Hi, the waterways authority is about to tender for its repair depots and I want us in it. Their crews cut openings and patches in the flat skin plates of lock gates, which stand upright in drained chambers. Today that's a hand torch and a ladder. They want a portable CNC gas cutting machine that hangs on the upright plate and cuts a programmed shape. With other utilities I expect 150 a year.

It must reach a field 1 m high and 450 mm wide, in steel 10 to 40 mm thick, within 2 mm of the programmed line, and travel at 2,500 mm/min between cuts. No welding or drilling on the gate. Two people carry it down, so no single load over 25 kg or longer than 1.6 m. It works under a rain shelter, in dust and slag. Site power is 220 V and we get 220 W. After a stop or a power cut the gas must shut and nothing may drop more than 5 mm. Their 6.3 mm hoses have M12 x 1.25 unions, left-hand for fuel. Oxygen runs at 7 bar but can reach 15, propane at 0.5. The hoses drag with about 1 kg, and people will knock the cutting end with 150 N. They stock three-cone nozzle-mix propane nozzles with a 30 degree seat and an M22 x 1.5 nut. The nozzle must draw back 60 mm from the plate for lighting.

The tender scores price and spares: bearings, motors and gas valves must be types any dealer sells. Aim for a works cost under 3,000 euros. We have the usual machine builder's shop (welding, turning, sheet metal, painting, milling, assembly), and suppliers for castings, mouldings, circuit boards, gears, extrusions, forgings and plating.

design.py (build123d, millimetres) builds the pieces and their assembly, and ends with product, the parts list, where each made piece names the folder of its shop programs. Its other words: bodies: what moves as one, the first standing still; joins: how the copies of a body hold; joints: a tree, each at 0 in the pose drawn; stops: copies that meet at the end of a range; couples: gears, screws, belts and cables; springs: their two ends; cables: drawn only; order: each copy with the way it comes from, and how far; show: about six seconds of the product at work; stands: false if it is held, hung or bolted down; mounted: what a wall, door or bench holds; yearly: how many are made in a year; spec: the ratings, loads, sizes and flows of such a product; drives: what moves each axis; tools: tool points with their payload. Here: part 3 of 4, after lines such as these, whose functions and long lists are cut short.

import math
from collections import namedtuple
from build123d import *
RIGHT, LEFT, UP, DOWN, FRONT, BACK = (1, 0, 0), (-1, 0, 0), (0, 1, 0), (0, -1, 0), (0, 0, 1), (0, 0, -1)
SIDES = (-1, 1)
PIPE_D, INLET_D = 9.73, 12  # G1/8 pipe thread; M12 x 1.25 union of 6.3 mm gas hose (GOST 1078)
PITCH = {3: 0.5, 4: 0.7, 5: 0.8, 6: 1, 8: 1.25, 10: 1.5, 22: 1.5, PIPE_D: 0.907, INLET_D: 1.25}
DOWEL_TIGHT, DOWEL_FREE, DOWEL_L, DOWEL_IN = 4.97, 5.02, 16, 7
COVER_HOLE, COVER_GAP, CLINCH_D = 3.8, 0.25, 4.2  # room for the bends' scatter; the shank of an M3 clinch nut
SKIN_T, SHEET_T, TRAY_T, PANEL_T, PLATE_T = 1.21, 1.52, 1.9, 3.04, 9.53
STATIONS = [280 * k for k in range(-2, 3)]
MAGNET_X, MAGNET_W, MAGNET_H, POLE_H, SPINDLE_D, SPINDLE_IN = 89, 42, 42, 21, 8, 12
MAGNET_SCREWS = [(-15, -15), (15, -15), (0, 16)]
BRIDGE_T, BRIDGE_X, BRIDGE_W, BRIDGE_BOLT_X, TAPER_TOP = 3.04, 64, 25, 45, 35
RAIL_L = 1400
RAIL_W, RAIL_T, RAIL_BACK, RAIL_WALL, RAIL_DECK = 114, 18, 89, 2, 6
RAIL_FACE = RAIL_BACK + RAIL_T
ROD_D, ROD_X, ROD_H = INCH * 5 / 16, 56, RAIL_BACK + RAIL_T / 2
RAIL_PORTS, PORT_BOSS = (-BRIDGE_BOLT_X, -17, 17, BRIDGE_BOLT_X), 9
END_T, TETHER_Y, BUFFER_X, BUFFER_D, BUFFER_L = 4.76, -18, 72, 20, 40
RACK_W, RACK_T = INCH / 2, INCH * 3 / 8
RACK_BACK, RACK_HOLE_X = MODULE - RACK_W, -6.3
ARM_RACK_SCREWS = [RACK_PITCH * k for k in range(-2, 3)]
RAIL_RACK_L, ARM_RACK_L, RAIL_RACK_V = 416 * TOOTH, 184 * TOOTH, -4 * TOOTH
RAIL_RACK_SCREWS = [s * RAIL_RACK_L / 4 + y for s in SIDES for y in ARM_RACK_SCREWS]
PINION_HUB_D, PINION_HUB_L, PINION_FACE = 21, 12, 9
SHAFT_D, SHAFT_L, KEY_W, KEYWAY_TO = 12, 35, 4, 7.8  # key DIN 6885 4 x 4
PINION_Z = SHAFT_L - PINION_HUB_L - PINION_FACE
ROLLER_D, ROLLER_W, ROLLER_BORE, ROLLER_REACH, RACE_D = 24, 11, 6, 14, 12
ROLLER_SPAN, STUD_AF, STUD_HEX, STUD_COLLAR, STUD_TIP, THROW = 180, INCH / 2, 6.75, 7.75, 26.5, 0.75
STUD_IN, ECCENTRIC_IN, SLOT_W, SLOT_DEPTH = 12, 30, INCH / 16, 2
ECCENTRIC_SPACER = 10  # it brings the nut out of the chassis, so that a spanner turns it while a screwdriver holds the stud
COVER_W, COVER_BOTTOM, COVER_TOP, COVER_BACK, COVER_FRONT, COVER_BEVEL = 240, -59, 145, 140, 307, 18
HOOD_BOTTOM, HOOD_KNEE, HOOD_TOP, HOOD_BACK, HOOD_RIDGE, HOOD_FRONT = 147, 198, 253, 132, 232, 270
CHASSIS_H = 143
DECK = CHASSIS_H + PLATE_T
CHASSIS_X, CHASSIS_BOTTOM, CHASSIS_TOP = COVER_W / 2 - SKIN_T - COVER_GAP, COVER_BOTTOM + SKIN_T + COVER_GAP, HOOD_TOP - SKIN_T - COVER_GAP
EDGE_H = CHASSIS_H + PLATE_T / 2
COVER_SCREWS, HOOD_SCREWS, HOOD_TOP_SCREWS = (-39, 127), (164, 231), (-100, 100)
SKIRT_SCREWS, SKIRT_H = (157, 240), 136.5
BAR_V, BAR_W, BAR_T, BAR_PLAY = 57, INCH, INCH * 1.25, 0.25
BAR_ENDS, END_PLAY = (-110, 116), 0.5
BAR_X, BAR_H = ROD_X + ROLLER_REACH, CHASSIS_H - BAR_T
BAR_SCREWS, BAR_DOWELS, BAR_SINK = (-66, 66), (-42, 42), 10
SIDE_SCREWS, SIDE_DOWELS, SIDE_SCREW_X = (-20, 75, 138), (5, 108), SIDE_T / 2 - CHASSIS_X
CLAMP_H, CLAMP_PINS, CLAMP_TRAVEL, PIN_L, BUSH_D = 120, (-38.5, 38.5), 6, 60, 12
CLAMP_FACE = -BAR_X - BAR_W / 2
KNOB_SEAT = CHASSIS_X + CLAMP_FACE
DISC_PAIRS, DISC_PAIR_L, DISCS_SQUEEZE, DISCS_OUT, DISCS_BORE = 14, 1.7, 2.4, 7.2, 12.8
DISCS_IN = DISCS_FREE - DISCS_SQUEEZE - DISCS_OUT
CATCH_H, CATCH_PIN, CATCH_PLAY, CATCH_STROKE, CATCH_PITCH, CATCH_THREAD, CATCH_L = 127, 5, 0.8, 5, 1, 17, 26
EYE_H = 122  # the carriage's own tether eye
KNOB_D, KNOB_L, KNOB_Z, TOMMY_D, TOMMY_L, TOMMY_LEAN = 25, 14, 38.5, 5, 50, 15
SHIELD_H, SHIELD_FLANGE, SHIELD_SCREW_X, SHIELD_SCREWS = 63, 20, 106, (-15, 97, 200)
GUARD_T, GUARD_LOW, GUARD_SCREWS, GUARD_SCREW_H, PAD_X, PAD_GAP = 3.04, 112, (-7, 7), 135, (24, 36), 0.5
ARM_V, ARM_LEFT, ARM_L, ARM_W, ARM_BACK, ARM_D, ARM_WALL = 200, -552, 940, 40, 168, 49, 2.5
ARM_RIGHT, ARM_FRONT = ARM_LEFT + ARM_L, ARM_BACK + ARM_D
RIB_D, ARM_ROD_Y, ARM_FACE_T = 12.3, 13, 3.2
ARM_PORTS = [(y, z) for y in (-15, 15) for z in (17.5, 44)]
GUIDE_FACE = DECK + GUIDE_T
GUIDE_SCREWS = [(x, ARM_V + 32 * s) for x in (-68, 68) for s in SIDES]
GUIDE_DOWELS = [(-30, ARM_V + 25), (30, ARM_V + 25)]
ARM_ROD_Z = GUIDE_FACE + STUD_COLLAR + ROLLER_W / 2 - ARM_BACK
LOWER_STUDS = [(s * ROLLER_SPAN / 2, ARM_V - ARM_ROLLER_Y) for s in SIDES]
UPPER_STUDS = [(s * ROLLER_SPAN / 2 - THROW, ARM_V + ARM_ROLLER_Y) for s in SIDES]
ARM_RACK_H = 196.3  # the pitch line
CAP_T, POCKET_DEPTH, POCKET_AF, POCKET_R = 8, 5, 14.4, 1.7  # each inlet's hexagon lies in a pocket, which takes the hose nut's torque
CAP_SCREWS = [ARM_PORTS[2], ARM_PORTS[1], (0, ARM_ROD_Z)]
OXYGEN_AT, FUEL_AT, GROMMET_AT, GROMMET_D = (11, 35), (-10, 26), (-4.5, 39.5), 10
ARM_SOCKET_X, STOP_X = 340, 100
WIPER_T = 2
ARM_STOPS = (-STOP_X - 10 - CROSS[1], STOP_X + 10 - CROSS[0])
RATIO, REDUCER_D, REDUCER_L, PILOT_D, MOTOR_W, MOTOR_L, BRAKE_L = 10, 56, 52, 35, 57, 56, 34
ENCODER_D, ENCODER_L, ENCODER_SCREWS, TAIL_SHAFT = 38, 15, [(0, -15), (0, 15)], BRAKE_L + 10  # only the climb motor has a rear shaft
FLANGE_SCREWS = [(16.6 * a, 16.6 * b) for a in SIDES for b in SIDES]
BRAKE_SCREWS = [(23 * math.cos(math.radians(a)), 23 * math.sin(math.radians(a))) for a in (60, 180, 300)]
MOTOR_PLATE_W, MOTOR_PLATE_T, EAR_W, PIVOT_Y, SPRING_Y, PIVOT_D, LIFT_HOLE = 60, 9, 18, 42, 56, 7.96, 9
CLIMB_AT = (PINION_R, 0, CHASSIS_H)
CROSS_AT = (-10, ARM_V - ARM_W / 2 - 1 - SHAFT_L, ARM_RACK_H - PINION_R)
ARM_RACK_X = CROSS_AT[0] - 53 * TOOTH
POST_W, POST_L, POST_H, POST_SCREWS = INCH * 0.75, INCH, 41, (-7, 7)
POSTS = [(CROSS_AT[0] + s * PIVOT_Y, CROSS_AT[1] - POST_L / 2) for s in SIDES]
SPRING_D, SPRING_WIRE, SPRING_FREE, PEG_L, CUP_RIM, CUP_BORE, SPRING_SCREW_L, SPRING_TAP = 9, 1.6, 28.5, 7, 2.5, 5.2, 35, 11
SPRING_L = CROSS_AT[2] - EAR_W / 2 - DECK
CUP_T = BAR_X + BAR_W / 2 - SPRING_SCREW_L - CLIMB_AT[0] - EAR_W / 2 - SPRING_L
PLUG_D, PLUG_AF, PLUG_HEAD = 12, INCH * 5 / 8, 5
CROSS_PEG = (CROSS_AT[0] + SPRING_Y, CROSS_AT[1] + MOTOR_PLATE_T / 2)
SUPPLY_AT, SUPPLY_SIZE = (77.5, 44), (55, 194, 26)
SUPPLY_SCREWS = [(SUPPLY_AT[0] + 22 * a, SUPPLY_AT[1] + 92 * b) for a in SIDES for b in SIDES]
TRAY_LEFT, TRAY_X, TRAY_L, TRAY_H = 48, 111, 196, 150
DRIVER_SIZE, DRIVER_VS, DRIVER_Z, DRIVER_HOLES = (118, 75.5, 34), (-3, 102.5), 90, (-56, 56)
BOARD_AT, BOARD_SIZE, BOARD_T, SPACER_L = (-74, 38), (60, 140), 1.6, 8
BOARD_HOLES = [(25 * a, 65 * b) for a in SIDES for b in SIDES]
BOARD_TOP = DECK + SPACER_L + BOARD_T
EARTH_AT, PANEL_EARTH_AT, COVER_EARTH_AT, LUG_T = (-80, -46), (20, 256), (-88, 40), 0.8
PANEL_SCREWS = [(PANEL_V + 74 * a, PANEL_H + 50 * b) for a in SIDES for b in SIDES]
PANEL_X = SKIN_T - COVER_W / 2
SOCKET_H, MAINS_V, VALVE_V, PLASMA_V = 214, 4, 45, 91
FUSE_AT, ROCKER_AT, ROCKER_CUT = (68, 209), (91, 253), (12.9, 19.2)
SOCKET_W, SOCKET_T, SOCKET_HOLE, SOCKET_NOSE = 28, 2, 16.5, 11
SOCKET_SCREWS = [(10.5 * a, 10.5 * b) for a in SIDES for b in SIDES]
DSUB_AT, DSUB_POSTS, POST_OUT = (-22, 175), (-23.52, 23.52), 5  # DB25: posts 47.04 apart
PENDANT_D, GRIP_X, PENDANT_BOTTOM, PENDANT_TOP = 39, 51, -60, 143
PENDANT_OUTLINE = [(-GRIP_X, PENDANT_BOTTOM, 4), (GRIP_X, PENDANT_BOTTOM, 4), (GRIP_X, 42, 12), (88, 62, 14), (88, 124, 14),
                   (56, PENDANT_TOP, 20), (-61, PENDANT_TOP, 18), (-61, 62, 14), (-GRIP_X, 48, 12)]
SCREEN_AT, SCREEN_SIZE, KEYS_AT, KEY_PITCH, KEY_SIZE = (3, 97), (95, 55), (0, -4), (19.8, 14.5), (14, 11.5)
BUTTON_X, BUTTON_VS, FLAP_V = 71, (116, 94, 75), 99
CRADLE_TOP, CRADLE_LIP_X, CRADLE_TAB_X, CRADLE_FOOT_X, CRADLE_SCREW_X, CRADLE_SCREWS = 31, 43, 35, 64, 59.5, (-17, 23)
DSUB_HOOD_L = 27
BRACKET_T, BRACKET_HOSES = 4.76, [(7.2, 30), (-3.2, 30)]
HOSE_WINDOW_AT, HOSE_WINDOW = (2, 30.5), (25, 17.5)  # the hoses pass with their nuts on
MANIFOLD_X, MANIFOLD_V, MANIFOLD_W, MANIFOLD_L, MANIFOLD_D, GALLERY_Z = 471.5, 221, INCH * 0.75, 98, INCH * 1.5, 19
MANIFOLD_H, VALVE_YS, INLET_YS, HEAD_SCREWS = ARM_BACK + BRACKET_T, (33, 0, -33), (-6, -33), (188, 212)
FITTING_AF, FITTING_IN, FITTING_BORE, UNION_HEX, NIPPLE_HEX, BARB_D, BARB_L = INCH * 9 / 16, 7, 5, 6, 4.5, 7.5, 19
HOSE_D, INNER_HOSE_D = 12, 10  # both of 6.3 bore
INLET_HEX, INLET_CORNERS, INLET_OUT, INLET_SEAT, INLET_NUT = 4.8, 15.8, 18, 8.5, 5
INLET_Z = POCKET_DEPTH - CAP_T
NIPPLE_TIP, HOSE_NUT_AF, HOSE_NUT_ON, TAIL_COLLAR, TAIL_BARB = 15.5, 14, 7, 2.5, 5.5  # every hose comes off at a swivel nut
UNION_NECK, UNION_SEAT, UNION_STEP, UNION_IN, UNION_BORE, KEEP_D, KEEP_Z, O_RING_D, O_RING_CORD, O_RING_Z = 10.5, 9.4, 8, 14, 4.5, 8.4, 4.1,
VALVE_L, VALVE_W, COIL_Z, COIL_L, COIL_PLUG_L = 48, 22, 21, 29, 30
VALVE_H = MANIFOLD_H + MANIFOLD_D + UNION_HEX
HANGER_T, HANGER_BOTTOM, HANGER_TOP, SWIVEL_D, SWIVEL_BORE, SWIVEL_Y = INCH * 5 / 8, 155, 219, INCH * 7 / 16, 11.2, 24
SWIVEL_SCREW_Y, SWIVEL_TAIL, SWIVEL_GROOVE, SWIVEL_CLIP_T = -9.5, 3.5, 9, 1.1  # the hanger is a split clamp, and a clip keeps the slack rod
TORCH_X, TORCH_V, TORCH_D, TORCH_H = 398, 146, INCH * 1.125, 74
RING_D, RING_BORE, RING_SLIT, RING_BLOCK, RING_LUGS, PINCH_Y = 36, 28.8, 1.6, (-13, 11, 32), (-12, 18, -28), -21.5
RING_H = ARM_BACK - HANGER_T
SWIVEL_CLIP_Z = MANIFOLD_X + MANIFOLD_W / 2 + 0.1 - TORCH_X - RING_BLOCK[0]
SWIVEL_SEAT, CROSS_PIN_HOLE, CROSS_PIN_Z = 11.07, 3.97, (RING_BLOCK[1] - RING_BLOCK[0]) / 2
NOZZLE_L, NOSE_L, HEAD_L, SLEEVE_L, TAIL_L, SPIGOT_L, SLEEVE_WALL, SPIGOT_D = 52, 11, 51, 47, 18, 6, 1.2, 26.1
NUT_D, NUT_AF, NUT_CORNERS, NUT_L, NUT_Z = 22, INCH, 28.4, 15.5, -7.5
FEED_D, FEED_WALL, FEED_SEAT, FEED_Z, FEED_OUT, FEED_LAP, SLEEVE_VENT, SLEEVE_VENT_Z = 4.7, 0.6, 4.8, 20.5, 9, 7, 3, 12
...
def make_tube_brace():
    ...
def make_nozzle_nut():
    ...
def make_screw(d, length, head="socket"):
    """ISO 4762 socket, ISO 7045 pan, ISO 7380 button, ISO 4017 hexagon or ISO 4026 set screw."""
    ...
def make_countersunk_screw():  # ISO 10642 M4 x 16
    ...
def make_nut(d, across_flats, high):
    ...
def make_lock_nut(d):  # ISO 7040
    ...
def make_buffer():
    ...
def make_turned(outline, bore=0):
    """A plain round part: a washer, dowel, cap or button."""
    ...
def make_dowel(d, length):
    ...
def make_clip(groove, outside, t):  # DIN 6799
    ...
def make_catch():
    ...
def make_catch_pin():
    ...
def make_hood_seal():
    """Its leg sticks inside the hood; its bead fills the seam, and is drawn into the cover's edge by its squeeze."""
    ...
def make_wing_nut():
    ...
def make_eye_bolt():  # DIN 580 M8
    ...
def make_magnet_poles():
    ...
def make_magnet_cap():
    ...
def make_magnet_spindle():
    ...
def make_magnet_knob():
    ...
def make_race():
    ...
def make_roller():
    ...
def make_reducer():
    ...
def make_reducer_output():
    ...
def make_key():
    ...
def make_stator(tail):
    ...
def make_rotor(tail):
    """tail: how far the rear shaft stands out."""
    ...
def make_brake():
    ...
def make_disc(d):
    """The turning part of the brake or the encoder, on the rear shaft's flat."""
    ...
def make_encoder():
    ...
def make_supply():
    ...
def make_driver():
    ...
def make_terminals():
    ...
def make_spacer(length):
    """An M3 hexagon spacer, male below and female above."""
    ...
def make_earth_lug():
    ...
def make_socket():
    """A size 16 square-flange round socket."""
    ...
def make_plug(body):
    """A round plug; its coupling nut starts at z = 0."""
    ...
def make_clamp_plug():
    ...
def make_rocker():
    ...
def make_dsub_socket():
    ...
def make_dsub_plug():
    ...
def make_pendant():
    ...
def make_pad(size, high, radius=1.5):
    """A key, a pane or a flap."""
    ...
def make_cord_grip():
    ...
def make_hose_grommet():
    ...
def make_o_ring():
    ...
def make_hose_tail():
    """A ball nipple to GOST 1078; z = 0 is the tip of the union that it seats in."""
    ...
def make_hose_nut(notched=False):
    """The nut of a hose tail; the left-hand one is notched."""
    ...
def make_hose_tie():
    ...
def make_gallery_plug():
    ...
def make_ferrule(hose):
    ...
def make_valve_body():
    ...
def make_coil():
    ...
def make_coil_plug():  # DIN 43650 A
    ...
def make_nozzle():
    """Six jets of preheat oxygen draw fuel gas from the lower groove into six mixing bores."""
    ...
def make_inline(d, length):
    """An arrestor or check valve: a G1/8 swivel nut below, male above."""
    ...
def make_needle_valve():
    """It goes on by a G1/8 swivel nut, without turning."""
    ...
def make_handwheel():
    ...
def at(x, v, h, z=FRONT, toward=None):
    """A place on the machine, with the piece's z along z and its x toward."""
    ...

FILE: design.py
MAGNETS = [at(s * MAGNET_X, v, 0, toward=(-s, 0, 0)) for v in STATIONS for s in SIDES]
RAIL_ENDS = [at(0, s * RAIL_L / 2, RAIL_BACK, (0, s, 0), (-s, 0, 0)) for s in SIDES]
RAIL_RACK = at(0, RAIL_RACK_V, RAIL_FACE)
ARM_RACK = at(ARM_RACK_X, ARM_V - ARM_W / 2, ARM_RACK_H, DOWN, BACK)
STUDS = [*(at(x, BAR_V + s * ROLLER_SPAN / 2, BAR_H, BACK) for x in (BAR_X, -BAR_X) for s in SIDES), *(at(x, v, GUIDE_FACE) for x, v in LOWER_STUDS)]
ECCENTRICS = [at(x, v, GUIDE_FACE) for x, v in UPPER_STUDS]
ROLLERS = [p * Pos(0, 0, STUD_COLLAR) for p in STUDS] + [p * Pos(THROW, 0, STUD_COLLAR) for p in ECCENTRICS]
CLAMP = at(CLAMP_FACE, BAR_V, CLAMP_H, LEFT, FRONT) * Rot(0, 0, TOMMY_LEAN)
DRIVES = [at(*CLIMB_AT, BACK, LEFT), at(*CROSS_AT, UP, FRONT)]
SPRING_ENDS = [p * Plane((-EAR_W / 2, SPRING_Y, MOTOR_PLATE_T / 2), UP, LEFT).location for p in DRIVES]
BRAKE = DRIVES[0] * Plane((0, 0, -REDUCER_L - MOTOR_L), RIGHT, BACK).location
ENCODER = BRAKE * Pos(0, 0, BRAKE_L)
CATCH = at(-BAR_X, BAR_V + BAR_ENDS[1], CATCH_H, UP)
DRIVERS = [at(TRAY_X - TRAY_T, v, DECK + DRIVER_Z, LEFT, (0, 0, s)) for v, s in zip(DRIVER_VS, (1, -1))]
SOCKETS = [*(at(PANEL_X, v, SOCKET_H, LEFT) for v in (MAINS_V, VALVE_V, PLASMA_V)), at(ARM_SOCKET_X, ARM_V, ARM_FRONT)]
PLUGS = [p * Pos(0, 0, SOCKET_T + 3) for p in SOCKETS]
DSUB = at(DSUB_AT[0], COVER_BOTTOM + SKIN_T, DSUB_AT[1], DOWN)
DSUB_PLUGS = [DSUB * Pos(0, 0, SKIN_T + POST_OUT), at(0, PENDANT_BOTTOM, COVER_FRONT + PENDANT_D / 2, DOWN)]
EARTH_STUDS = [at(PANEL_X + PANEL_T, *PANEL_EARTH_AT, RIGHT, DOWN), at(*COVER_EARTH_AT, COVER_FRONT - SKIN_T, BACK, DOWN)]
EARTH_LUGS = [at(*EARTH_AT, DECK), *(p * Pos(0, 0, LUG_T) for p in EARTH_STUDS)]
PENDANT_FACE = COVER_FRONT + PENDANT_D
CAP = at(ARM_LEFT - CAP_T, ARM_V, ARM_BACK, RIGHT)
INLETS = [CAP * Pos(*p, 0) * Rot(180, 0, 30) for p in (OXYGEN_AT, FUEL_AT)]
VALVES = [at(MANIFOLD_X, MANIFOLD_V + y, VALVE_H) for y in VALVE_YS]
UNIONS = [p * Pos(0, 0, -UNION_HEX) for p in VALVES]
COILS = [p * Plane((-VALVE_W / 2, 0, COIL_Z), FRONT, LEFT).location for p in VALVES]

COIL_PLUGS = [p * Pos(-VALVE_W / 2 - COIL_L / 2, 0, COIL_Z + 24) for p in VALVES]
NIPPLES = [*(p * Pos(0, 0, VALVE_L) for p in VALVES), *(at(MANIFOLD_X - MANIFOLD_W / 2, MANIFOLD_V + y, MANIFOLD_H + GALLERY_Z, LEFT) for y in INLET_YS)]
HOSE_ENDS = [p * Pos(0, 0, NIPPLE_TIP) for p in NIPPLES]
OXYGEN_ENDS, FUEL_ENDS = (0, 1, 3), (2, 4)
TORCH = at(TORCH_X, TORCH_V, TORCH_H)
LINES = [at(TORCH_X + x, TORCH_V + y, TUBE_H + TUBE_L + TUBE_END_HEX - TUBE_END_IN) for x, y in TUBE_ENDS]
NEEDLES = [p * Pos(0, 0, z) * Rot(0, 0, a) for p, z, a in zip(LINES, (ARRESTOR_L, ARRESTOR_L, CHECK_L + ARRESTOR_L), WHEEL_ANGLES)]
HANDWHEELS = [p * Plane((20, 0, NEEDLE_L / 2), UP, RIGHT).location for p in NEEDLES]
BUNCH = [at(*p, heading) * Rot(0, 0, twist) for p, heading, twist in (
    ((468, 166, 558), (-0.1, -0.7, 0.7), 70), ((460, 129, 583), (-0.25, -1, 0), -10), ((445, 99, 548), (-0.3, -0.2, -0.9), -65), ((426, 111, 477), (-0.3, 0.3, -0.9), -90))]
TIES = [BUNCH[0], BUNCH[-1]]


def on_both_sides(spots):
    return [at(s * COVER_W / 2, v, h, (s, 0, 0)) for s in SIDES for v, h in spots]


if __name__ == "__main__":
    pan_3x6, socket_4x12 = make_screw(3, 6, "pan"), make_screw(4, 12)
    socket_5x16, socket_5x20 = make_screw(5, 16), make_screw(5, 20)
    dowel, socket, clamp_plug, handwheel = make_dowel(5, DOWEL_L), make_socket(), make_clamp_plug(), make_handwheel()
    reducer, reducer_output, inlet_nut = make_reducer(), make_reducer_output(), make_nut(INLET_D, HOSE_NUT_AF, INLET_NUT)
    button = make_turned([(12, -5), (12, 0), (14, 0), (14, 2), (12, 2), (12, 5), (10, 6)])

    def copies(piece, places):
        return [place * piece for place in places]

    assembly = Compound(children=[
        at(0, 0, RAIL_BACK) * make_rail(),  # Rail-1
        *copies(make_rail_rod(), [at(s * ROD_X, -RAIL_L / 2, ROD_H, UP) for s in SIDES]),  # Rail rod
        RAIL_RACK * make_rail_rack(),  # Rail rack-1
        *copies(make_countersunk_screw(), [p * Pos(RACK_HOLE_X, y, RACK_T) for p, screws in ((RAIL_RACK, RAIL_RACK_SCREWS), (ARM_RACK, ARM_RACK_SCREWS)) for y in screws]),  # Rack screw
        *copies(make_bridge(), [at(0, v, MAGNET_H) for v in STATIONS]),  # Bridge
        *copies(make_screw(5, 30, "pan"), [at(s * BRIDGE_BOLT_X, v, RAIL_FACE) for v in STATIONS for s in SIDES]),  # Bridge screw
        *copies(make_lock_nut(5), [at(s * BRIDGE_BOLT_X, v, RAIL_BACK - BRIDGE_T, BACK) for v in STATIONS for s in SIDES]),  # Bridge nut
        *copies(make_magnet_poles(), MAGNETS),  # Magnet poles
        *copies(make_magnet_cap(), MAGNETS),  # Magnet cap
        *copies(make_magnet_spindle(), MAGNETS),  # Magnet spindle
        *copies(make_magnet_knob(), [p * Pos(0, 0, MAGNET_H + 4) for p in MAGNETS]),  # Magnet knob
        *copies(make_screw(4, 10, "button"), [p * Pos(x, y, MAGNET_H + BRIDGE_T) for p in MAGNETS for x, y in MAGNET_SCREWS]),  # Magnet screw
        *copies(make_end_plate(), RAIL_ENDS),  # End plate
        *copies(socket_5x16, [p * Pos(x, RAIL_T / 2, END_T) for p in RAIL_ENDS for x in RAIL_PORTS]),  # End screw
        *copies(make_buffer(), [p * Pos(s * BUFFER_X, RAIL_T / 2, 0) * Rot(180, 0, 0) for p in RAIL_ENDS for s in SIDES]),  # Buffer
        *copies(make_screw(6, 10, "button"), [p * Pos(s * BUFFER_X, RAIL_T / 2, END_T) for p in RAIL_ENDS for s in SIDES]),  # Buffer screw
        *copies(make_eye_bolt(), [RAIL_ENDS[1] * Pos(0, TETHER_Y, END_T), at(BAR_X, BAR_V + BAR_ENDS[1] + GUARD_T, EYE_H, UP)]),  # Tether eye
        RAIL_ENDS[1] * Pos(0, TETHER_Y, -6.8) * make_nut(8, 13, 6.8),  # Tether nut-1

        at(0, 0, CHASSIS_H) * make_chassis(),  # Chassis-1
        at(-CHASSIS_X, 0, CHASSIS_H) * make_side_plate(),  # Side plate-1
        *copies(socket_5x20, [at(SIDE_SCREW_X, v, DECK) for v in SIDE_SCREWS]),  # Side screw
        *copies(make_guide_bush(), [at(-CHASSIS_X, BAR_V + y, CLAMP_H, RIGHT) for y in CLAMP_PINS]),  # Guide bush
        at(-BAR_X, BAR_V, BAR_H) * make_clamp_bar(),  # Clamp bar-1
        *copies(make_dowel(8, PIN_L), [at(CLAMP_FACE + BAR_W - 0.5, BAR_V + y, CLAMP_H, LEFT) for y in CLAMP_PINS]),  # Guide pin
        CLAMP * make_clamp_screw(),  # Clamp screw-1
        CLAMP * make_turned([(12.5, -DISCS_IN), (12.5, DISCS_OUT)], 6.2),  # Clamp discs-1
        CLAMP * Plane((0, -TOMMY_L / 2, KNOB_Z + KNOB_L / 2), RIGHT, UP).location * make_dowel(TOMMY_D, TOMMY_L),  # Tommy bar-1
        CLAMP * Pos(0, 0, CLIP_Z - 0.75) * make_clip(5, 11, 0.7),  # Clamp clip-1
        at(BAR_X, BAR_V, BAR_H) * make_fixed_bar(),  # Fixed bar-1
        *copies(make_screw(6, 30), [at(BAR_X, BAR_V + y, BAR_H + BAR_SINK, BACK) for y in BAR_SCREWS]),  # Bar screw
        *copies(dowel, [at(BAR_X, BAR_V + y, CHASSIS_H - DOWEL_L / 2) for y in BAR_DOWELS] + [at(x, v, DECK - DOWEL_L / 2 - 0.5) for x, v in GUIDE_DOWELS]),  # Dowel
        *copies(dowel, [at(SIDE_SCREW_X, v, DECK - DOWEL_L) for v in SIDE_DOWELS]),  # Side dowel
        *copies(make_pinion_guard(), [at(0, BAR_V + y, 0, DOWN) for y in (BAR_ENDS[0], BAR_ENDS[1] + GUARD_T)]),  # Pinion guard
        *copies(make_screw(4, 8, "pan"), [at(BAR_X + x, BAR_V + y + s * GUARD_T, GUARD_SCREW_H, (0, s, 0)) for s, y in zip(SIDES, BAR_ENDS) for x in GUARD_SCREWS]),  # Guard screw
        CATCH * make_catch(),  # Catch-1
        CATCH * make_catch_pin(),  # Catch pin-1
        CATCH * Pos(0, 0, GUARD_T) * make_nut(10, 16, 5),  # Catch nut-1
        at(CHASSIS_X, 0, CHASSIS_H) * make_heat_shield(),  # Heat shield-1
        *copies(make_screw(4, 8), [at(SHIELD_SCREW_X, v, CHASSIS_H - SHEET_T, BACK) for v in SHIELD_SCREWS]),  # Shield screw
        at(0, 0, DECK) * make_guide_plate(),  # Guide plate-1
        *copies(socket_5x16, [at(x, v, GUIDE_FACE) for x, v in GUIDE_SCREWS]),  # Guide screw
        *copies(make_screw(5, 6), [at(s * STOP_X, ARM_V, GUIDE_FACE) for s in SIDES] + [at(x, ARM_V, ARM_BACK, BACK) for x in ARM_STOPS]),  # Stop screw
        *copies(make_roller_stud(), STUDS),  # Roller stud
        *copies(make_eccentric_stud(), ECCENTRICS),  # Eccentric stud
        *copies(make_turned([(16, 0), (16, ECCENTRIC_SPACER)], 8.4), [at(x, v, DECK, BACK) for x, v in UPPER_STUDS]),  # Eccentric spacer
        *copies(make_lock_nut(8), [at(x, v, DECK - ECCENTRIC_SPACER, BACK) for x, v in UPPER_STUDS]),  # Eccentric nut
        *copies(make_nut(8, 13, 4), [at(x, v, DECK, BACK) for x, v in LOWER_STUDS]),  # Stud nut
        *copies(make_race(), ROLLERS),  # Roller race
        *copies(make_roller(), ROLLERS),  # Roller
        *copies(make_lock_nut(6), [p * Pos(0, 0, ROLLER_W) for p in ROLLERS]),  # Roller nut

        *copies(make_drive_post(), [at(x, v, DECK) for x, v in POSTS]),  # Drive post
        *copies(socket_5x20, [at(x, v + y, CHASSIS_H, BACK) for x, v in POSTS for y in POST_SCREWS]),  # Post screw
        *copies(make_motor_plate(), DRIVES),  # Motor plate
        *copies(make_pivot_screw(), [p * Pos(0, s * PIVOT_Y, 0) for p in DRIVES for s in SIDES]),  # Pivot screw
        *copies(dowel, [p * Pos(0, 0, -DOWEL_IN) for p in SPRING_ENDS]),  # Spring peg
        *copies(make_mesh_spring(), SPRING_ENDS),  # Mesh spring
        SPRING_ENDS[0] * Pos(0, 0, SPRING_L) * make_spring_cup(),  # Spring cup-1
        SPRING_ENDS[0] * Pos(0, 0, SPRING_L + CUP_T + SPRING_SCREW_L) * make_screw(5, SPRING_SCREW_L),  # Spring screw-1
        at(*CROSS_PEG, CHASSIS_H) * make_spring_plug(),  # Spring plug-1
        DRIVES[0] * reducer,  # Reducer-1
        DRIVES[0] * reducer_output,  # Reducer output-1
        DRIVES[0] * Pos(0, 0, -REDUCER_L) * make_stator(TAIL_SHAFT),  # Stator-1
        DRIVES[0] * Pos(0, 0, -REDUCER_L) * make_rotor(TAIL_SHAFT),  # Rotor-1
        DRIVES[1] * reducer,  # Cross reducer-1
        DRIVES[1] * reducer_output,  # Cross reducer output-1
        DRIVES[1] * Pos(0, 0, -REDUCER_L) * make_stator(0),  # Cross stator-1
        DRIVES[1] * Pos(0, 0, -REDUCER_L) * make_rotor(0),  # Cross rotor-1
        *copies(make_screw(4, 16), [p * Pos(x, y, MOTOR_PLATE_T) for p in DRIVES for x, y in FLANGE_SCREWS]),  # Flange screw
        *copies(make_key(), [p * Pos(0, 0, PINION_Z + 2) for p in DRIVES]),  # Key
        *copies(make_pinion(), [p * Pos(0, 0, PINION_Z) for p in DRIVES]),  # Pinion
        *copies(make_screw(4, 4, "set"), [p * Plane((0, SHAFT_D / 2 + 4, PINION_Z + PINION_HUB_L / 2), RIGHT, UP).location for p in DRIVES]),  # Pinion screw
        BRAKE * make_brake(),  # Brake-1
        BRAKE * make_disc(38),  # Brake disc-1
        *copies(make_screw(3, 35), [BRAKE * Pos(x, y, BRAKE_L - 4) for x, y in BRAKE_SCREWS]),  # Brake screw
        ENCODER * make_encoder(),  # Encoder-1
        ENCODER * make_disc(21),  # Encoder disc-1
        *copies(make_screw(3, 16), [ENCODER * Pos(x, y, ENCODER_L - 4) for x, y in ENCODER_SCREWS]),  # Encoder screw

        at(0, 0, DECK) * make_tray(),  # Tray-1
        *copies(make_turned([(CLINCH_D, -0.9), (CLINCH_D, 0), (6.3, 0), (6.3, 1.5)], 3),
                [at(TRAY_X, v, DECK + DRIVER_Z + z, RIGHT) for v in DRIVER_VS for z in DRIVER_HOLES] + [at(CHASSIS_X - SHEET_T, v, SKIRT_H, LEFT) for v in SKIRT_SCREWS]),  # Clinch nut
        at(*SUPPLY_AT, DECK + TRAY_T) * make_supply(),  # Power supply-1
        *copies(make_screw(3, 10), [at(x, v, DECK + TRAY_T + 2) for x, v in SUPPLY_SCREWS]),  # Supply screw
        *copies(make_driver(), DRIVERS),  # Driver
        *copies(make_terminals(), DRIVERS),  # Driver terminals
        *copies(make_screw(3, 6), [p * Pos(x, 0, 2.5) for p in DRIVERS for x in DRIVER_HOLES]),  # Driver screw
        *copies(make_spacer(SPACER_L), [at(BOARD_AT[0] + x, BOARD_AT[1] + y, DECK) for x, y in BOARD_HOLES]),  # Board spacer
        at(*BOARD_AT, DECK + SPACER_L) * make_interface_board(),  # Interface board-1
        *copies(pan_3x6, [at(BOARD_AT[0] + x, BOARD_AT[1] + y, BOARD_TOP) for x, y in BOARD_HOLES]),  # Board screw
        *copies(make_earth_lug(), EARTH_LUGS),  # Earth lug
        *copies(make_turned([(8, 0), (8, LUG_T)], 4.3), [p * Pos(0, 0, LUG_T) for p in EARTH_LUGS]),  # Earth washer
        *copies(make_turned([(5.5, 0), (5.5, LUG_T), (4, LUG_T), (4, 8)]), EARTH_STUDS),  # Earth stud
        *copies(make_nut(4, 7, 3.2), [p * Pos(0, 0, 3 * LUG_T) * Rot(0, 0, 30) for p in EARTH_STUDS]),  # Earth nut
        at(*EARTH_AT, DECK + 2 * LUG_T) * make_screw(4, 8, "pan"),  # Earth screw-1

        at(0, 0, 0) * make_cover(),  # Cover-1
        *copies(pan_3x6, on_both_sides([(v, EDGE_H) for v in COVER_SCREWS])),  # Cover screw
        at(0, 0, 0) * make_hood(),  # Hood-1
        at(0, 0, 0) * make_hood_seal(),  # Hood seal-1
        *copies(pan_3x6, on_both_sides([(v, EDGE_H) for v in HOOD_SCREWS] + [(v, SKIRT_H) for v in SKIRT_SCREWS]) + [at(x, HOOD_TOP, EDGE_H, UP) for x in HOOD_TOP_SCREWS]),  # Hood screw
        *copies(make_wiper(), [at(x, ARM_V, ARM_BACK, RIGHT) for x in (PANEL_X, -PANEL_X - WIPER_T)]),  # Wiper
        at(PANEL_X, 0, 0, RIGHT) * make_panel(),  # Panel-1
        *copies(pan_3x6, [at(-COVER_W / 2, v, h, LEFT) for v, h in PANEL_SCREWS]),  # Panel screw
        SOCKETS[0] * socket,  # Mains socket-1
        SOCKETS[1] * socket,  # Valve socket-1
        SOCKETS[2] * socket,  # Plasma socket-1
        *copies(pan_3x6, [p * Pos(a, b, SOCKET_T) for p in SOCKETS for a, b in SOCKET_SCREWS]),  # Socket screw
        PLUGS[0] * make_plug([(19, 12), (19, 30), (20, 30), (20, 33), (16, 35), (16, 46), (11, 52)]),  # Mains plug-1
        PLUGS[1] * clamp_plug,  # Valve plug-1
        PLUGS[2] * make_turned([(14, 0), (14, SOCKET_NOSE - 3), (17, SOCKET_NOSE - 3), (17, SOCKET_NOSE - 1)]),  # Socket cap-1
        at(PANEL_X, *FUSE_AT, LEFT) * make_turned([(9, -28), (9, -12), (12, -12), (12, 0), (17, 0), (17, 3), (16, 3), (16, 13), (18, 14), (18, 21), (15, 23)]),  # Fuse holder-1
        at(PANEL_X + PANEL_T, *FUSE_AT, RIGHT, FRONT) * make_nut(12, 18, 6),  # Fuse nut-1
        at(PANEL_X, *ROCKER_AT, LEFT, FRONT) * make_rocker(),  # Mains switch-1
        DSUB * make_dsub_socket(),  # Controller socket-1
        *copies(make_spacer(POST_OUT), [DSUB * Pos(x, 0, SKIN_T) for x in DSUB_POSTS]),  # Jack post
        at(0, 0, COVER_FRONT) * make_left_cradle(),  # Left cradle-1
        at(0, 0, COVER_FRONT) * make_right_cradle(),  # Right cradle-1
        *copies(pan_3x6, [at(s * CRADLE_SCREW_X, v, COVER_FRONT + SHEET_T) for s in SIDES for v in CRADLE_SCREWS]),  # Cradle screw
        *copies(make_nut(3, 5.5, 2.4), [at(s * CRADLE_SCREW_X, v, COVER_FRONT - SKIN_T, BACK) for s in SIDES for v in CRADLE_SCREWS]),  # Cradle nut
        at(0, 0, COVER_FRONT) * make_pendant(),  # Controller-1
        at(*SCREEN_AT, PENDANT_FACE - 4) * make_pad(SCREEN_SIZE, 1.5),  # Screen-1
        *copies(make_pad(KEY_SIZE, 1), [at(*KEYS_AT, PENDANT_FACE - 1) * p for p in GridLocations(*KEY_PITCH, 4, 6)]),  # Keypad key
        at(PENDANT_OUTLINE[6][0] + 2, FLAP_V, COVER_FRONT + 16, LEFT) * make_pad((31, 13), 3, 4),  # USB flap-1
        at(BUTTON_X, BUTTON_VS[0], PENDANT_FACE) * make_turned([(12, -5), (12, 0), (17, 0), (17, 4), (12, 4), (12, 7), (22, 7), (22, 13), (18, 15.5), (10, 16.5)]),  # Stop button-1
        at(BUTTON_X, BUTTON_VS[1], PENDANT_FACE) * button,  # Start button-1
        at(BUTTON_X, BUTTON_VS[2], PENDANT_FACE) * button,  # Pause button-1
        *copies(make_dsub_plug(), DSUB_PLUGS),  # Controller plug
        *copies(make_turned([(3, -DSUB_HOOD_L - 3.5), (3, 0), (6, 0), (6, 17), (5, 18)]), [p * Pos(x, 0, DSUB_HOOD_L) for p in DSUB_PLUGS for x in DSUB_POSTS]),  # Thumb screw

        at(ARM_LEFT, ARM_V, ARM_BACK) * make_arm(),  # Arm-1
        *copies(make_arm_rod(), [at(ARM_LEFT, ARM_V + s * ARM_ROD_Y, ARM_BACK + ARM_ROD_Z, RIGHT) for s in SIDES]),  # Arm rod
        ARM_RACK * make_arm_rack(),  # Arm rack-1
        CAP * make_arm_cap(),  # Arm cap-1
        *copies(make_screw(4, 16), [CAP * Pos(y, z, 0) * Rot(180, 0, 0) for y, z in CAP_SCREWS]),  # Cap screw
        INLETS[0] * make_oxygen_inlet(),  # Oxygen inlet-1
        INLETS[1] * make_fuel_inlet(),  # Fuel inlet-1
        INLETS[0] * inlet_nut,  # Oxygen inlet nut-1
        INLETS[1] * inlet_nut,  # Fuel inlet nut-1
        CAP * Pos(*GROMMET_AT, CAP_T) * Rot(180, 0, 0) * make_cord_grip(),  # Cord grip-1
        SOCKETS[3] * socket,  # Arm socket-1
        PLUGS[3] * clamp_plug,  # Arm plug-1
        at(ARM_RIGHT, ARM_V, ARM_BACK) * make_valve_bracket(),  # Valve bracket-1
        *copies(socket_4x12, [at(ARM_RIGHT + BRACKET_T, ARM_V + y, ARM_BACK + z, RIGHT) for y, z in ARM_PORTS]),  # Bracket screw
        at(ARM_RIGHT, ARM_V + HOSE_WINDOW_AT[0], ARM_BACK + HOSE_WINDOW_AT[1], RIGHT) * make_hose_grommet(),  # Hose grommet-1
        at(MANIFOLD_X, MANIFOLD_V, MANIFOLD_H) * make_manifold(),  # Manifold-1
        at(MANIFOLD_X, MANIFOLD_V + MANIFOLD_L / 2, MANIFOLD_H + GALLERY_Z, UP) * make_gallery_plug(),  # Gallery plug-1
        *copies(make_union(), UNIONS),  # Union
        *copies(make_o_ring(), [p * Pos(0, 0, -O_RING_Z) for p in UNIONS]),  # Union seal
        *copies(make_screw(4, 5, "set"), [p * Plane((KEEP_D / 2 + 5, 0, -KEEP_Z), UP, RIGHT).location for p in UNIONS]),  # Union screw
        *copies(make_valve_body(), VALVES),  # Solenoid valve
        *copies(make_coil(), COILS),  # Valve coil
        *copies(make_nut(8, 14, 4), [p * Pos(0, 0, COIL_L) for p in COILS]),  # Coil nut
        *copies(make_coil_plug(), COIL_PLUGS),  # Coil plug
        *copies(make_turned([(5.5, 0), (5.5, 1.5), (4, 2.5)]), [p * Pos(0, 0, COIL_PLUG_L - 2.5) for p in COIL_PLUGS]),  # Coil plug screw
        *copies(make_hose_nipple(), [NIPPLES[k] for k in OXYGEN_ENDS]),  # Hose nipple
        *copies(make_fuel_nipple(), [NIPPLES[k] for k in FUEL_ENDS]),  # Fuel nipple
        *copies(make_hose_tail(), HOSE_ENDS),  # Hose tail
        *copies(make_hose_nut(), [HOSE_ENDS[k] for k in OXYGEN_ENDS]),  # Hose nut
        *copies(make_hose_nut(True), [HOSE_ENDS[k] for k in FUEL_ENDS]),  # Fuel nut
        *copies(make_ferrule(HOSE_D), [p * Pos(0, 0, TAIL_BARB) for p in HOSE_ENDS[:3]] + [p * Pos(0, 0, NEEDLE_L) for p in NEEDLES]),  # Ferrule
        *copies(make_ferrule(INNER_HOSE_D), [p * Pos(0, 0, TAIL_BARB) for p in HOSE_ENDS[3:]] + [p * Pos(0, 0, INLET_Z - INLET_HEX) * Rot(180, 0, 0) for p in INLETS]),  # Inlet ferrule
        at(MANIFOLD_X, TORCH_V + SWIVEL_Y, RING_H) * make_hanger(),  # Hanger-1
        *copies(make_screw(4, 25), [at(MANIFOLD_X, v, RING_H, BACK) for v in HEAD_SCREWS]),  # Hanger screw
        at(TORCH_X + RING_BLOCK[0], TORCH_V + SWIVEL_Y, RING_H + HANGER_T / 2, RIGHT) * make_swivel_rod(),  # Swivel rod-1
        at(TORCH_X + RING_BLOCK[0] + CROSS_PIN_Z, TORCH_V + SWIVEL_Y, RING_H + (HANGER_T - DOWEL_L) / 2) * make_dowel(4, DOWEL_L),  # Swivel pin-1
        at(MANIFOLD_X, TORCH_V + SWIVEL_Y + SWIVEL_SCREW_Y, RING_H + HANGER_T) * socket_5x16,  # Swivel screw-1
        at(TORCH_X + RING_BLOCK[0] + SWIVEL_CLIP_Z + 0.025, TORCH_V + SWIVEL_Y, RING_H + HANGER_T / 2, RIGHT) * make_clip(SWIVEL_GROOVE, 18.5, SWIVEL_CLIP_T),  # Swivel clip-1
        at(TORCH_X, TORCH_V, RING_H) * make_torch_ring(),  # Torch ring-1
        at(TORCH_X + RING_LUGS[0], TORCH_V + PINCH_Y, RING_H + HANGER_T / 2, LEFT, FRONT) * make_screw(6, 40, "hexagon"),  # Pinch bolt-1
        at(TORCH_X + RING_LUGS[1], TORCH_V + PINCH_Y, RING_H + HANGER_T / 2, RIGHT) * make_wing_nut(),  # Wing nut-1

        TORCH * make_torch_head(),  # Torch head-1
        TORCH * Pos(0, 0, HEAD_L) * make_torch_sleeve(),  # Torch sleeve-1
        TORCH * Pos(0, 0, HEAD_L + SLEEVE_L) * make_torch_tail(),  # Torch tail-1
        at(TORCH_X, TORCH_V, TUBE_H) * make_jet_tube(),  # Jet tube-1
        *copies(make_feed_tube(), [TORCH * Pos(*polar(TUBE_R, a), FEED_Z) for a in (PREHEAT_ANGLE, FUEL_ANGLE)]),  # Feed tube
        *copies(make_preheat_tube(), [at(TORCH_X, TORCH_V, JOG_H) * Rot(0, 0, a) * Pos(TUBE_R, 0, 0) for a in (PREHEAT_ANGLE, FUEL_ANGLE)]),  # Preheat tube
        LINES[0] * Pos(0, 0, -TUBE_END_HEX - BRACE_T) * make_tube_brace(),  # Tube brace-1
        *copies(make_tube_end(), [p * Rot(180, 0, 0) for p in LINES]),  # Tube end
        LINES[2] * make_inline(16, CHECK_L),  # Fuel check valve-1
        *copies(make_inline(15, ARRESTOR_L), [*LINES[:2], LINES[2] * Pos(0, 0, CHECK_L)]),  # Flashback arrestor
        *copies(make_needle_valve(), NEEDLES),  # Needle valve
        *copies(handwheel, HANDWHEELS[:2]),  # Oxygen handwheel
        HANDWHEELS[2] * handwheel,  # Fuel handwheel-1
        TORCH * make_nozzle(),  # Nozzle-1
        TORCH * Pos(0, 0, NUT_Z) * make_nozzle_nut(),  # Nozzle nut-1
        *copies(make_hose_tie(), TIES),  # Hose tie
    ])


def named(*counts):
    """Copies' names: "Cover" for one, ("Dowel", 4) for the first four, ("Dowel", 3, 4) for the third to the fourth."""
    spans = [(c, 1, 1) if isinstance(c, str) else c if len(c) == 3 else (c[0], 1, c[1]) for c in counts]
    return [f"{name}-{k}" for name, first, last in spans for k in range(first, last + 1)]

def thread(male, d, start, end, pitch=None):
    """A thread between two points, or between two z on the axis."""
    ends = [list(p) if isinstance(p, tuple) else [0, 0, p] for p in (start, end)]
    return {"male": male, "d": d, "pitch": pitch or PITCH[d], "from": ends[0], "to": ends[1]}


def tapped(*table):
    return [thread(False, h.d, p, tuple(Vector(p) + Vector(h.way) * h.depth), h.pitch) for h in table if h.kind == "tap" for p in h.at]


def made(name, material, finish, threads=()):
    return {name: {"folder": name.lower().replace(" ", "_"), "material": material, "finish": finish, **({"threads": list(threads)} if threads else {})}}


def bought(name, finish, material, grams, *threads):
    return {"bought": name, "finish": finish, "material": material, "grams": grams, **({"threads": list(threads)} if threads else {})}


ALLOY, EXTRUDED, MILD, SHEET = "aluminium 6061-T6", "aluminium 6063-T6", "mild steel S235", "steel DC01"
FREE_CUTTING, BRASS = "free-cutting steel 11SMnPb30", "brass C360"
RED, BLACK, PALE, OLIVE = "#e0101e paint", "black paint", "#e9e9e4 anodised", "#343c22 paint"
MAGNET = "switchable permanent magnet 42 x 42, 1000 N"
ROLLER = "grooved track roller bearing SG20-2RS 6x24x11"
GEARMOTOR = "dual-shaft NEMA 23 stepper motor 2.8 A 1.2 Nm with 10:1 planetary gearbox"
CROSS_GEARMOTOR = "single-shaft NEMA 23 stepper motor 2.8 A 1.2 Nm with 10:1 planetary gearbox"
SHAFT_ENCODER = "hollow-shaft encoder 38 mm, 1000 lines, 5 V"
PLUNGER = "spring-loaded indexing plunger GN 617, pin 5, M10x1"
SPRING_BRAKE = "spring-applied brake 24 V 5 W 1.5 Nm"
DRIVER = "stepper driver CL57T 24-48 V, open or closed loop, with alarm output"
PENDANT = "hand-held CNC cutting controller 24 V 6 W, 4.3 inch, with emergency stop"
SOLENOID = "solenoid gas valve G1/8 24 V 6 W, normally closed"
NEEDLE = "brass needle valve with G1/8 swivel nut and handwheel"
STUD_THREAD = (True, 6, STUD_TIP, STUD_NOSE[5][1])
STUB = thread(True, PIPE_D, -FITTING_IN, 0)
INLET_THREAD, NIPPLE_THREAD = (thread(True, INLET_D, nose[-1][1], nose[2][1]) for nose in (INLET_NOSE, NIPPLE_NOSE))
HOSE_NUT_THREAD, INLET_NUT_THREAD = thread(False, INLET_D, -HOSE_NUT_ON, 1.5), thread(False, INLET_D, 0, INLET_NUT)
FLANGE_THREADS = tapped(Holes("tap", 4, on_z(0, FLANGE_SCREWS), BACK, 10))
SOCKET_THREAD = thread(True, 18, SOCKET_T + 3, SOCKET_T + SOCKET_NOSE, 1)
PLUG_THREAD = thread(False, 18, 0, SOCKET_NOSE - 3, 1)


def inline(length):
    return thread(False, PIPE_D, 0, FITTING_IN + 2), thread(True, PIPE_D, length, length + FITTING_IN)


def spacer(length):
    return thread(True, 3, 0, -6), thread(False, 3, length, 0.5)


pieces = {
    **made("Rail", EXTRUDED, PALE, tapped(*RAIL_HOLES)),
    **made("Rail rod", "hardened shaft steel", "chrome"),
    **made("Rail rack", "steel C45", "#dcb964 zinc"),
    **made("Bridge", MILD, BLACK),
    **made("End plate", MILD, BLACK),
    **made("Chassis", ALLOY, "black anodised", tapped(*CHASSIS_HOLES, *CHASSIS_EDGE_HOLES)),
    **made("Side plate", ALLOY, "black anodised", tapped(*SIDE_HOLES)),
    **made("Guide bush", "phosphor bronze", "bronze"),
    **made("Clamp bar", ALLOY, "black anodised", tapped(*CLAMP_BAR_HOLES)),
    **made("Clamp screw", "stainless steel 303", "stainless steel", [thread(True, 10, DISCS_OUT, KNOB_SEAT - 3)]),
    **made("Fixed bar", ALLOY, "black anodised", tapped(*FIXED_BAR_HOLES, *BAR_JIG_HOLES)),
    **made("Pinion guard", MILD, BLACK, tapped(GUARD_HOLE)),
    **made("Heat shield", "galvanised steel DX51D", "zinc steel"),
    **made("Guide plate", ALLOY, "aluminium", tapped(*GUIDE_HOLES)),
    **made("Roller stud", "steel C45", "blackened steel", [thread(True, 8, -STUD_IN, 0), thread(*STUD_THREAD)]),
    **made("Eccentric stud", "steel C45", "blackened steel", [thread(True, 8, -ECCENTRIC_IN, ECCENTRIC_FOOT[2][1]), thread(True, 6, (THROW, 0, STUD_TIP), (THROW, 0, STUD_NOSE[5][1]))]),
    **made("Drive post", ALLOY, "aluminium", tapped(*POST_HOLES)),
    **made("Motor plate", ALLOY, "aluminium"),
    **made("Pivot screw", FREE_CUTTING, "blackened steel", [thread(True, 6, PIVOT_SHANK[0][1], 0)]),
    **made("Mesh spring", "spring steel", "steel"),
    **made("Spring cup", FREE_CUTTING, "blackened steel"),
    **made("Spring plug", FREE_CUTTING, "blackened steel", [thread(True, PLUG_D, PLATE_T, PLUG_SHANK[2][1])]),
    **made("Pinion", "steel C45", "blackened steel", tapped(*PINION_HOLES)),
    **made("Tray", "galvanised steel DX51D", "zinc steel"),
    **made("Interface board", "FR4", "green"),
    **made("Cover", SHEET, RED),
    **made("Hood", SHEET, RED),
    **made("Wiper", "rubber NBR", "black rubber"),
    **made("Panel", MILD, BLACK, tapped(*PANEL_HOLES)),
    **made("Left cradle", SHEET, RED),
    **made("Right cradle", SHEET, RED),
    **made("Arm", EXTRUDED, PALE, tapped(*ARM_HOLES)),
    **made("Arm rod", "hardened shaft steel", "chrome"),
    **made("Arm rack", "steel C45", "blackened steel"),
    **made("Arm cap", ALLOY, "aluminium"),
    **made("Oxygen inlet", BRASS, "brass", [INLET_THREAD]),
    **made("Fuel inlet", BRASS, "brass", [INLET_THREAD]),
    **made("Valve bracket", MILD, BLACK),
    **made("Manifold", BRASS, "brass", tapped(*MANIFOLD_HOLES)),
    **made("Union", BRASS, "brass", [thread(True, PIPE_D, UNION_HEX, UNION_HEX + FITTING_IN)]),
    **made("Hose nipple", BRASS, "brass", [STUB, NIPPLE_THREAD]),
    **made("Fuel nipple", BRASS, "brass", [STUB, NIPPLE_THREAD]),
    **made("Hanger", ALLOY, "aluminium", tapped(*HANGER_HOLES)),
    **made("Swivel rod", "stainless steel 303", "stainless steel"),
    **made("Torch ring", ALLOY, "aluminium", tapped(*RING_HOLES)),
    **made("Torch head", BRASS, "brass", [thread(True, NUT_D, 0, NOSE_L - 2.5)]),
    **made("Torch sleeve", "stainless steel 304", "stainless steel"),
    **made("Torch tail", BRASS, "brass"),
    **made("Jet tube", "stainless steel 304", "stainless steel"),
    **made("Feed tube", "stainless steel 304", "stainless steel"),
    **made("Preheat tube", "stainless steel 304", "stainless steel"),
    **made("Tube brace", "stainless steel 304", "stainless steel"),
    **made("Tube end", BRASS, "brass", [STUB]),
    **made("Nozzle nut", BRASS, "brass", [thread(False, NUT_D, NUT_L, NUT_BORE[3][1])]),
    **{name: {"bought": size} for name, size in {
        "Bridge nut": "ISO7040 M5", "Buffer screw": "ISO7380 M6x10", "End screw": "ISO4762 M5x16", "Tether nut": "ISO4032 M8", "Side screw": "ISO4762 M5x20",
        "Side dowel": "ISO2338 5x16", "Swivel pin": "ISO2338 4x16", "Tommy bar": "ISO2338 5x50", "Clamp clip": "DIN6799 5", "Bar screw": "ISO4762 M6x30",
        "Dowel": "ISO2338 5x16", "Guard screw": "ISO7045 M4x8", "Shield screw": "ISO4762 M4x8", "Guide screw": "ISO4762 M5x16", "Stop screw": "ISO4762 M5x6",
        "Stud nut": "ISO4035 M8", "Clinch nut": "CLINCH M3", "Earth nut": "ISO4032 M4", "Catch nut": "ISO4035 M10x1", "Encoder screw": "ISO4762 M3x16",
        "Union screw": "ISO4026 M4x5", "Swivel clip": "DIN6799 9", "Eccentric nut": "ISO7040 M8", "Roller nut": "ISO7040 M6", "Post screw": "ISO4762 M5x20",
        "Spring peg": "ISO2338 5x16", "Spring screw": "ISO4762 M5x35", "Flange screw": "ISO4762 M4x16", "Pinion screw": "ISO4026 M4x4", "Brake screw": "ISO4762 M3x35",
        "Supply screw": "ISO4762 M3x10", "Driver screw": "ISO4762 M3x6", "Board screw": "ISO7045 M3x6", "Earth screw": "ISO7045 M4x8",
        "Cover screw": "ISO7045 M3x6", "Hood screw": "ISO7045 M3x6", "Panel screw": "ISO7045 M3x6", "Socket screw": "ISO7045 M3x6",
        "Fuse nut": "ISO4035 M12x1", "Cradle screw": "ISO7045 M3x6", "Cradle nut": "ISO4032 M3", "Cap screw": "ISO4762 M4x16",
        "Bracket screw": "ISO4762 M4x12", "Hanger screw": "ISO4762 M4x25", "Swivel screw": "ISO4762 M5x16", "Pinch bolt": "ISO4017 M6x40"}.items()},
    "Rack screw": {"bought": "ISO10642 M4x16", "finish": "blackened steel"},
    "Bridge screw": {"bought": "ISO7045 M5x30", "finish": "#c9c07a zinc"},
    "Magnet screw": {"bought": "ISO7380 M4x10", "finish": "stainless steel"},
    "Wing nut": {"bought": "DIN315 M6", "finish": "#d8c48a zinc"},
    "Mains switch": {"bought": "SWITCH rocker", "finish": "#c01828 plastic"},
    "Union seal": {"bought": "ORING 7x1.5", "material": "rubber FKM"},
    "Magnet poles": bought(MAGNET, "#6f7569 paint", "steel", 290),
    "Magnet cap": bought(MAGNET, "#f09a18 paint", "steel", 200, *tapped(Holes("tap", 4, on_z(MAGNET_H, MAGNET_SCREWS), BACK, 10))),
    "Magnet spindle": bought(MAGNET, "steel", "steel", 10),
    "Magnet knob": bought("snap-on wing knob for an 8 mm D spindle", "black plastic", "PA6", 5),
    "Buffer": bought("rubber buffer 20 x 40 with M6 insert", "black rubber", "rubber NBR", 20, thread(False, 6, 0, 6)),
    "Guide pin": bought("hardened dowel pin ISO 8734 8x60", "steel", "bearing steel 100Cr6", 23),
    "Clamp discs": bought("28 disc springs DIN 2093 A 12.5, 14 nested pairs in series", "blackened steel", "spring steel", 14),
    "Catch": bought(PLUNGER, "blackened steel", "steel", 14, thread(True, 10, 0, CATCH_THREAD, CATCH_PITCH)),
    "Catch pin": bought(PLUNGER, "black plastic", "steel", 8),
    "Eccentric spacer": bought("steel spacer 16 x 8.4 x 10", "zinc steel", "steel", 11),
    "Hood seal": bought("self-adhesive sponge seal, EPDM", "black rubber", "foam", 4),
    "Tether eye": bought("eye bolt DIN 580 M8", "zinc steel", "steel", 55, thread(True, 8, 0, -13)),
    "Roller race": bought(ROLLER, "steel", "bearing steel 100Cr6", 7),
    "Roller": bought(ROLLER, "steel", "bearing steel 100Cr6", 20),
    "Reducer": bought(GEARMOTOR, "aluminium", "steel", 480, *FLANGE_THREADS),
    "Reducer output": bought(GEARMOTOR, "steel", "steel", 270),
    "Stator": bought(GEARMOTOR, BLACK, "steel", 540, *tapped(Holes("tap", 3, on_z(-MOTOR_L, BRAKE_SCREWS), FRONT, 8))),
    "Rotor": bought(GEARMOTOR, "steel", "steel", 160),
    "Cross reducer": bought(CROSS_GEARMOTOR, "aluminium", "steel", 480, *FLANGE_THREADS),
    "Cross reducer output": bought(CROSS_GEARMOTOR, "steel", "steel", 270),
    "Cross stator": bought(CROSS_GEARMOTOR, BLACK, "steel", 540),
    "Cross rotor": bought(CROSS_GEARMOTOR, "steel", "steel", 160),
    "Key": bought("parallel key DIN 6885 B 4x4x16", "steel", "steel C45", 2),
    "Brake": bought(SPRING_BRAKE, "blackened steel", "steel", 330, *tapped(Holes("tap", 3, on_z(BRAKE_L, ENCODER_SCREWS), BACK, 7))),
    "Brake disc": bought(SPRING_BRAKE, "steel", "steel", 30),
    "Encoder": bought(SHAFT_ENCODER, "black plastic", "PC", 20),
    "Encoder disc": bought(SHAFT_ENCODER, "aluminium", "aluminium", 4),
    "Power supply": bought("enclosed fanless power supply UHP-200-24, 220 V to 24 V 8.4 A 200 W", "aluminium", "aluminium", 470),
    "Driver": bought(DRIVER, BLACK, "aluminium", 250),
    "Driver terminals": bought(DRIVER, "green plastic", "PA6 V0", 25),
    "Board spacer": bought("hexagon spacer M3x8, male and female", "brass", "brass", 1.5, *spacer(SPACER_L)),
    "Jack post": bought("D-sub jack post M3x5", "chrome", "brass", 1, *spacer(POST_OUT)),
    "Earth lug": bought("ring terminal M4 for the earth wire", "tin", "copper", 1),
    "Earth stud": bought("weld stud ISO 13918 PT M4x8", "copper", "steel", 1, thread(True, 4, LUG_T, 8)),
    "Earth washer": bought("toothed lock washer DIN 6798 A M4", "zinc steel", "spring steel", 0.2),
    "Mains socket": bought("round flange inlet, 3 pins with leading earth, 250 V 10 A", "black plastic", "PA6 V0", 18, SOCKET_THREAD),
    "Valve socket": bought("round flange socket, 4 poles, 5 A", "chrome", "zinc", 22, SOCKET_THREAD),
    "Plasma socket": bought("round flange socket, 2 poles, 5 A", OLIVE, "zinc", 22),
    "Arm socket": bought("olive round flange socket, 4 poles, 5 A", OLIVE, "zinc", 22, SOCKET_THREAD),
    "Mains plug": bought("round cable plug, 3 poles with earth, 250 V 10 A, with cord grip", "black plastic", "PA6 V0", 28, PLUG_THREAD),
    "Valve plug": bought("round cable plug, 4 poles, 5 A, with cable clamp", "chrome", "zinc", 32, PLUG_THREAD),
    "Arm plug": bought("olive round cable plug, 4 poles, 5 A, with cable clamp", OLIVE, "zinc", 32, PLUG_THREAD),
    "Socket cap": bought("dust cap for a round socket", "#3fb2ee plastic", "LDPE", 2),
    "Fuse holder": bought("panel fuse holder 5x20 with T 3.15 A fuse, 250 V", "black plastic", "PA6 V0", 12, thread(True, 12, 0, -12, 1)),
    "Controller socket": bought("D-sub socket DB25", "chrome", "steel", 12, *tapped(Holes("tap", 3, [(x, 0, 0) for x in DSUB_POSTS], BACK, 4))),
    "Controller plug": bought("moulded D-sub plug DB25", "#e6e1cf plastic", "PVC", 30),
    "Thumb screw": bought("D-sub thumb screw M3", "#e6e1cf plastic", "steel", 3, thread(True, 3, -DSUB_HOOD_L - 3.5, 4 - DSUB_HOOD_L)),
    "Controller": bought(PENDANT, "#454c60 plastic", "ABS", 480, *tapped(Holes("tap", 3, [(x, PENDANT_BOTTOM, PENDANT_D / 2) for x in DSUB_POSTS], UP, 6))),
    "Screen": bought(PENDANT, "#39443e plastic", "glass", 45),
    "Keypad key": bought(PENDANT, "#d5dcd8 plastic", "PET", 0.2),
    "USB flap": bought(PENDANT, "#565b70 plastic", "rubber NBR", 1),
    "Stop button": bought(PENDANT, "#e01a38 plastic", "PC", 15),
    "Start button": bought(PENDANT, "#62d048 plastic", "PC", 4),
    "Pause button": bought(PENDANT, "#d81e2c plastic", "PC", 4),
    "Cord grip": bought("strain-relief bush, a cord grip for a 7 mm cable", "black plastic", "PA6", 1),
    "Hose grommet": bought("oval rubber grommet for two 10 mm hoses", "black rubber", "rubber NBR", 1),
    "Oxygen inlet nut": bought("bulkhead lock nut M12x1.25", "brass", "brass", 3, INLET_NUT_THREAD),
    "Fuel inlet nut": bought("bulkhead lock nut M12x1.25, left-hand", "brass", "brass", 3, INLET_NUT_THREAD),
    "Hose tail": bought("ball nipple GOST 1078 for 6.3 mm gas hose", "brass", "brass", 6),
    "Hose nut": bought("swivel nut GOST 1078 M12x1.25", "brass", "brass", 7, HOSE_NUT_THREAD),
    "Fuel nut": bought("swivel nut GOST 1078 M12x1.25, left-hand", "brass", "brass", 7, HOSE_NUT_THREAD),
    "Gallery plug": bought("sealing plug DIN 908 G1/8", "brass", "brass", 7, STUB),
    "Solenoid valve": bought(SOLENOID, "brass", "brass", 130, thread(False, PIPE_D, 0, FITTING_IN + 2), thread(False, PIPE_D, VALVE_L, VALVE_L - FITTING_IN - 2),
                             thread(True, 8, (-VALVE_W / 2 - COIL_L, 0, COIL_Z), (-VALVE_W / 2 - COIL_L - 5, 0, COIL_Z), 0.75)),
    "Valve coil": bought("valve coil 24 V 6 W with its DIN 43650 plug", "#51666e plastic", "PBT-GF30", 70),
    "Coil plug": bought("valve coil 24 V 6 W with its DIN 43650 plug", "#2c2d35 plastic", "PA6", 20),
    "Coil plug screw": bought("valve coil 24 V 6 W with its DIN 43650 plug", "zinc steel", "steel", 0.4),
    "Coil nut": bought("coil nut M8x0.75", "zinc steel", "steel", 3, thread(False, 8, 0, 4, 0.75)),
    "Ferrule": bought("crimp ferrule for 12 mm gas hose", "stainless steel", "stainless steel 304", 5),
    "Hose tie": bought("cable tie 4 mm", "black plastic", "PA6", 0.5),
    "Inlet ferrule": bought("brass crimp ferrule for gas hose", "brass", "brass", 6),
    "Fuel check valve": bought("fuel gas check valve with G1/8 swivel nut", "#e8457a paint", "brass", 30, *inline(CHECK_L)),
    "Flashback arrestor": bought("flashback arrestor with G1/8 swivel nut, check valve and 200 mesh filter", "brass", "brass", 28, *inline(ARRESTOR_L)),
    "Needle valve": bought(NEEDLE, "brass", "brass", 45, thread(False, PIPE_D, 0, FITTING_IN + 1)),
    "Oxygen handwheel": bought(NEEDLE, "#1a22c0 plastic", "PA6", 6),
    "Fuel handwheel": bought(NEEDLE, "#ee1c30 plastic", "PA6", 6),
    "Nozzle": bought("three-cone nozzle-mix propane cutting nozzle PNME (G03), size 2", "copper", "copper", 55),
}

WHEELS = dict(zip(("cutting oxygen valve", "preheat oxygen valve", "fuel valve"), named(("Oxygen handwheel", 2), "Fuel handwheel")))
bodies = {
    "frame": named("Rail"),
    "carriage": named(
        "Chassis", "Side plate", ("Side screw", 3), ("Guide bush", 2), "Fixed bar", ("Bar screw", 2), ("Dowel", 4), "Heat shield", ("Shield screw", 3),
        ("Pinion guard", 2), ("Guard screw", 4), "Catch", "Catch nut", ("Tether eye", 2, 2), "Hood seal", ("Side dowel", 2), ("Stud nut", 2), ("Clinch nut", 6), ("Earth washer", 3), ("Earth stud", 2), ("Earth nut", 2),
        "Guide plate", ("Guide screw", 4), ("Stop screw", 2), ("Roller stud", 2), ("Roller stud", 5, 6), ("Eccentric stud", 2), ("Eccentric spacer", 2),
        ("Eccentric nut", 2), ("Roller race", 2), ("Roller race", 5, 8), ("Roller nut", 2), ("Roller nut", 5, 8), ("Drive post", 2), ("Post screw", 4),
        ("Pivot screw", 4), ("Mesh spring", 2), "Spring cup", "Spring screw", "Spring plug", "Tray", "Power supply", ("Supply screw", 4), ("Driver", 2), ("Driver terminals", 2),
        ("Driver screw", 4), ("Board spacer", 4), "Interface board", ("Board screw", 4), ("Earth lug", 3), "Earth screw", "Cover", ("Cover screw", 4), "Hood",
        ("Hood screw", 10), ("Wiper", 2), "Panel", ("Panel screw", 4), "Mains socket", "Valve socket", "Plasma socket", ("Socket screw", 12), "Mains plug",
        "Valve plug", "Socket cap", "Fuse holder", "Fuse nut", "Mains switch", "Controller socket", ("Jack post", 2), "Left cradle", "Right cradle",
        ("Cradle screw", 4), ("Cradle nut", 4), "Controller", "Screen", ("Keypad key", 24), "USB flap", "Stop button", "Start button", "Pause button",
        ("Controller plug", 2), ("Thumb screw", 4)),
    "clamp bar": named("Clamp bar", "Clamp discs", ("Guide pin", 2), ("Roller stud", 3, 4), ("Roller race", 3, 4), ("Roller nut", 3, 4)),
    "clamp screw": named("Clamp screw", "Tommy bar", "Clamp clip"),
    "catch": named("Catch pin"),
    "climb drive": named("Motor plate", "Reducer", "Stator", ("Flange screw", 4), "Spring peg", "Brake", ("Brake screw", 3), "Encoder", ("Encoder screw", 2)),
    "climb pinion": named("Reducer output", "Key", "Pinion", "Pinion screw"),
    "climb rotor": named("Rotor", "Brake disc", "Encoder disc"),
    "cross drive": ["Motor plate-2", "Cross reducer-1", "Cross stator-1", "Spring peg-2", *named(("Flange screw", 5, 8))],
    "cross pinion": ["Cross reducer output-1", "Key-2", "Pinion-2", "Pinion screw-2"],
    "cross rotor": named("Cross rotor"),
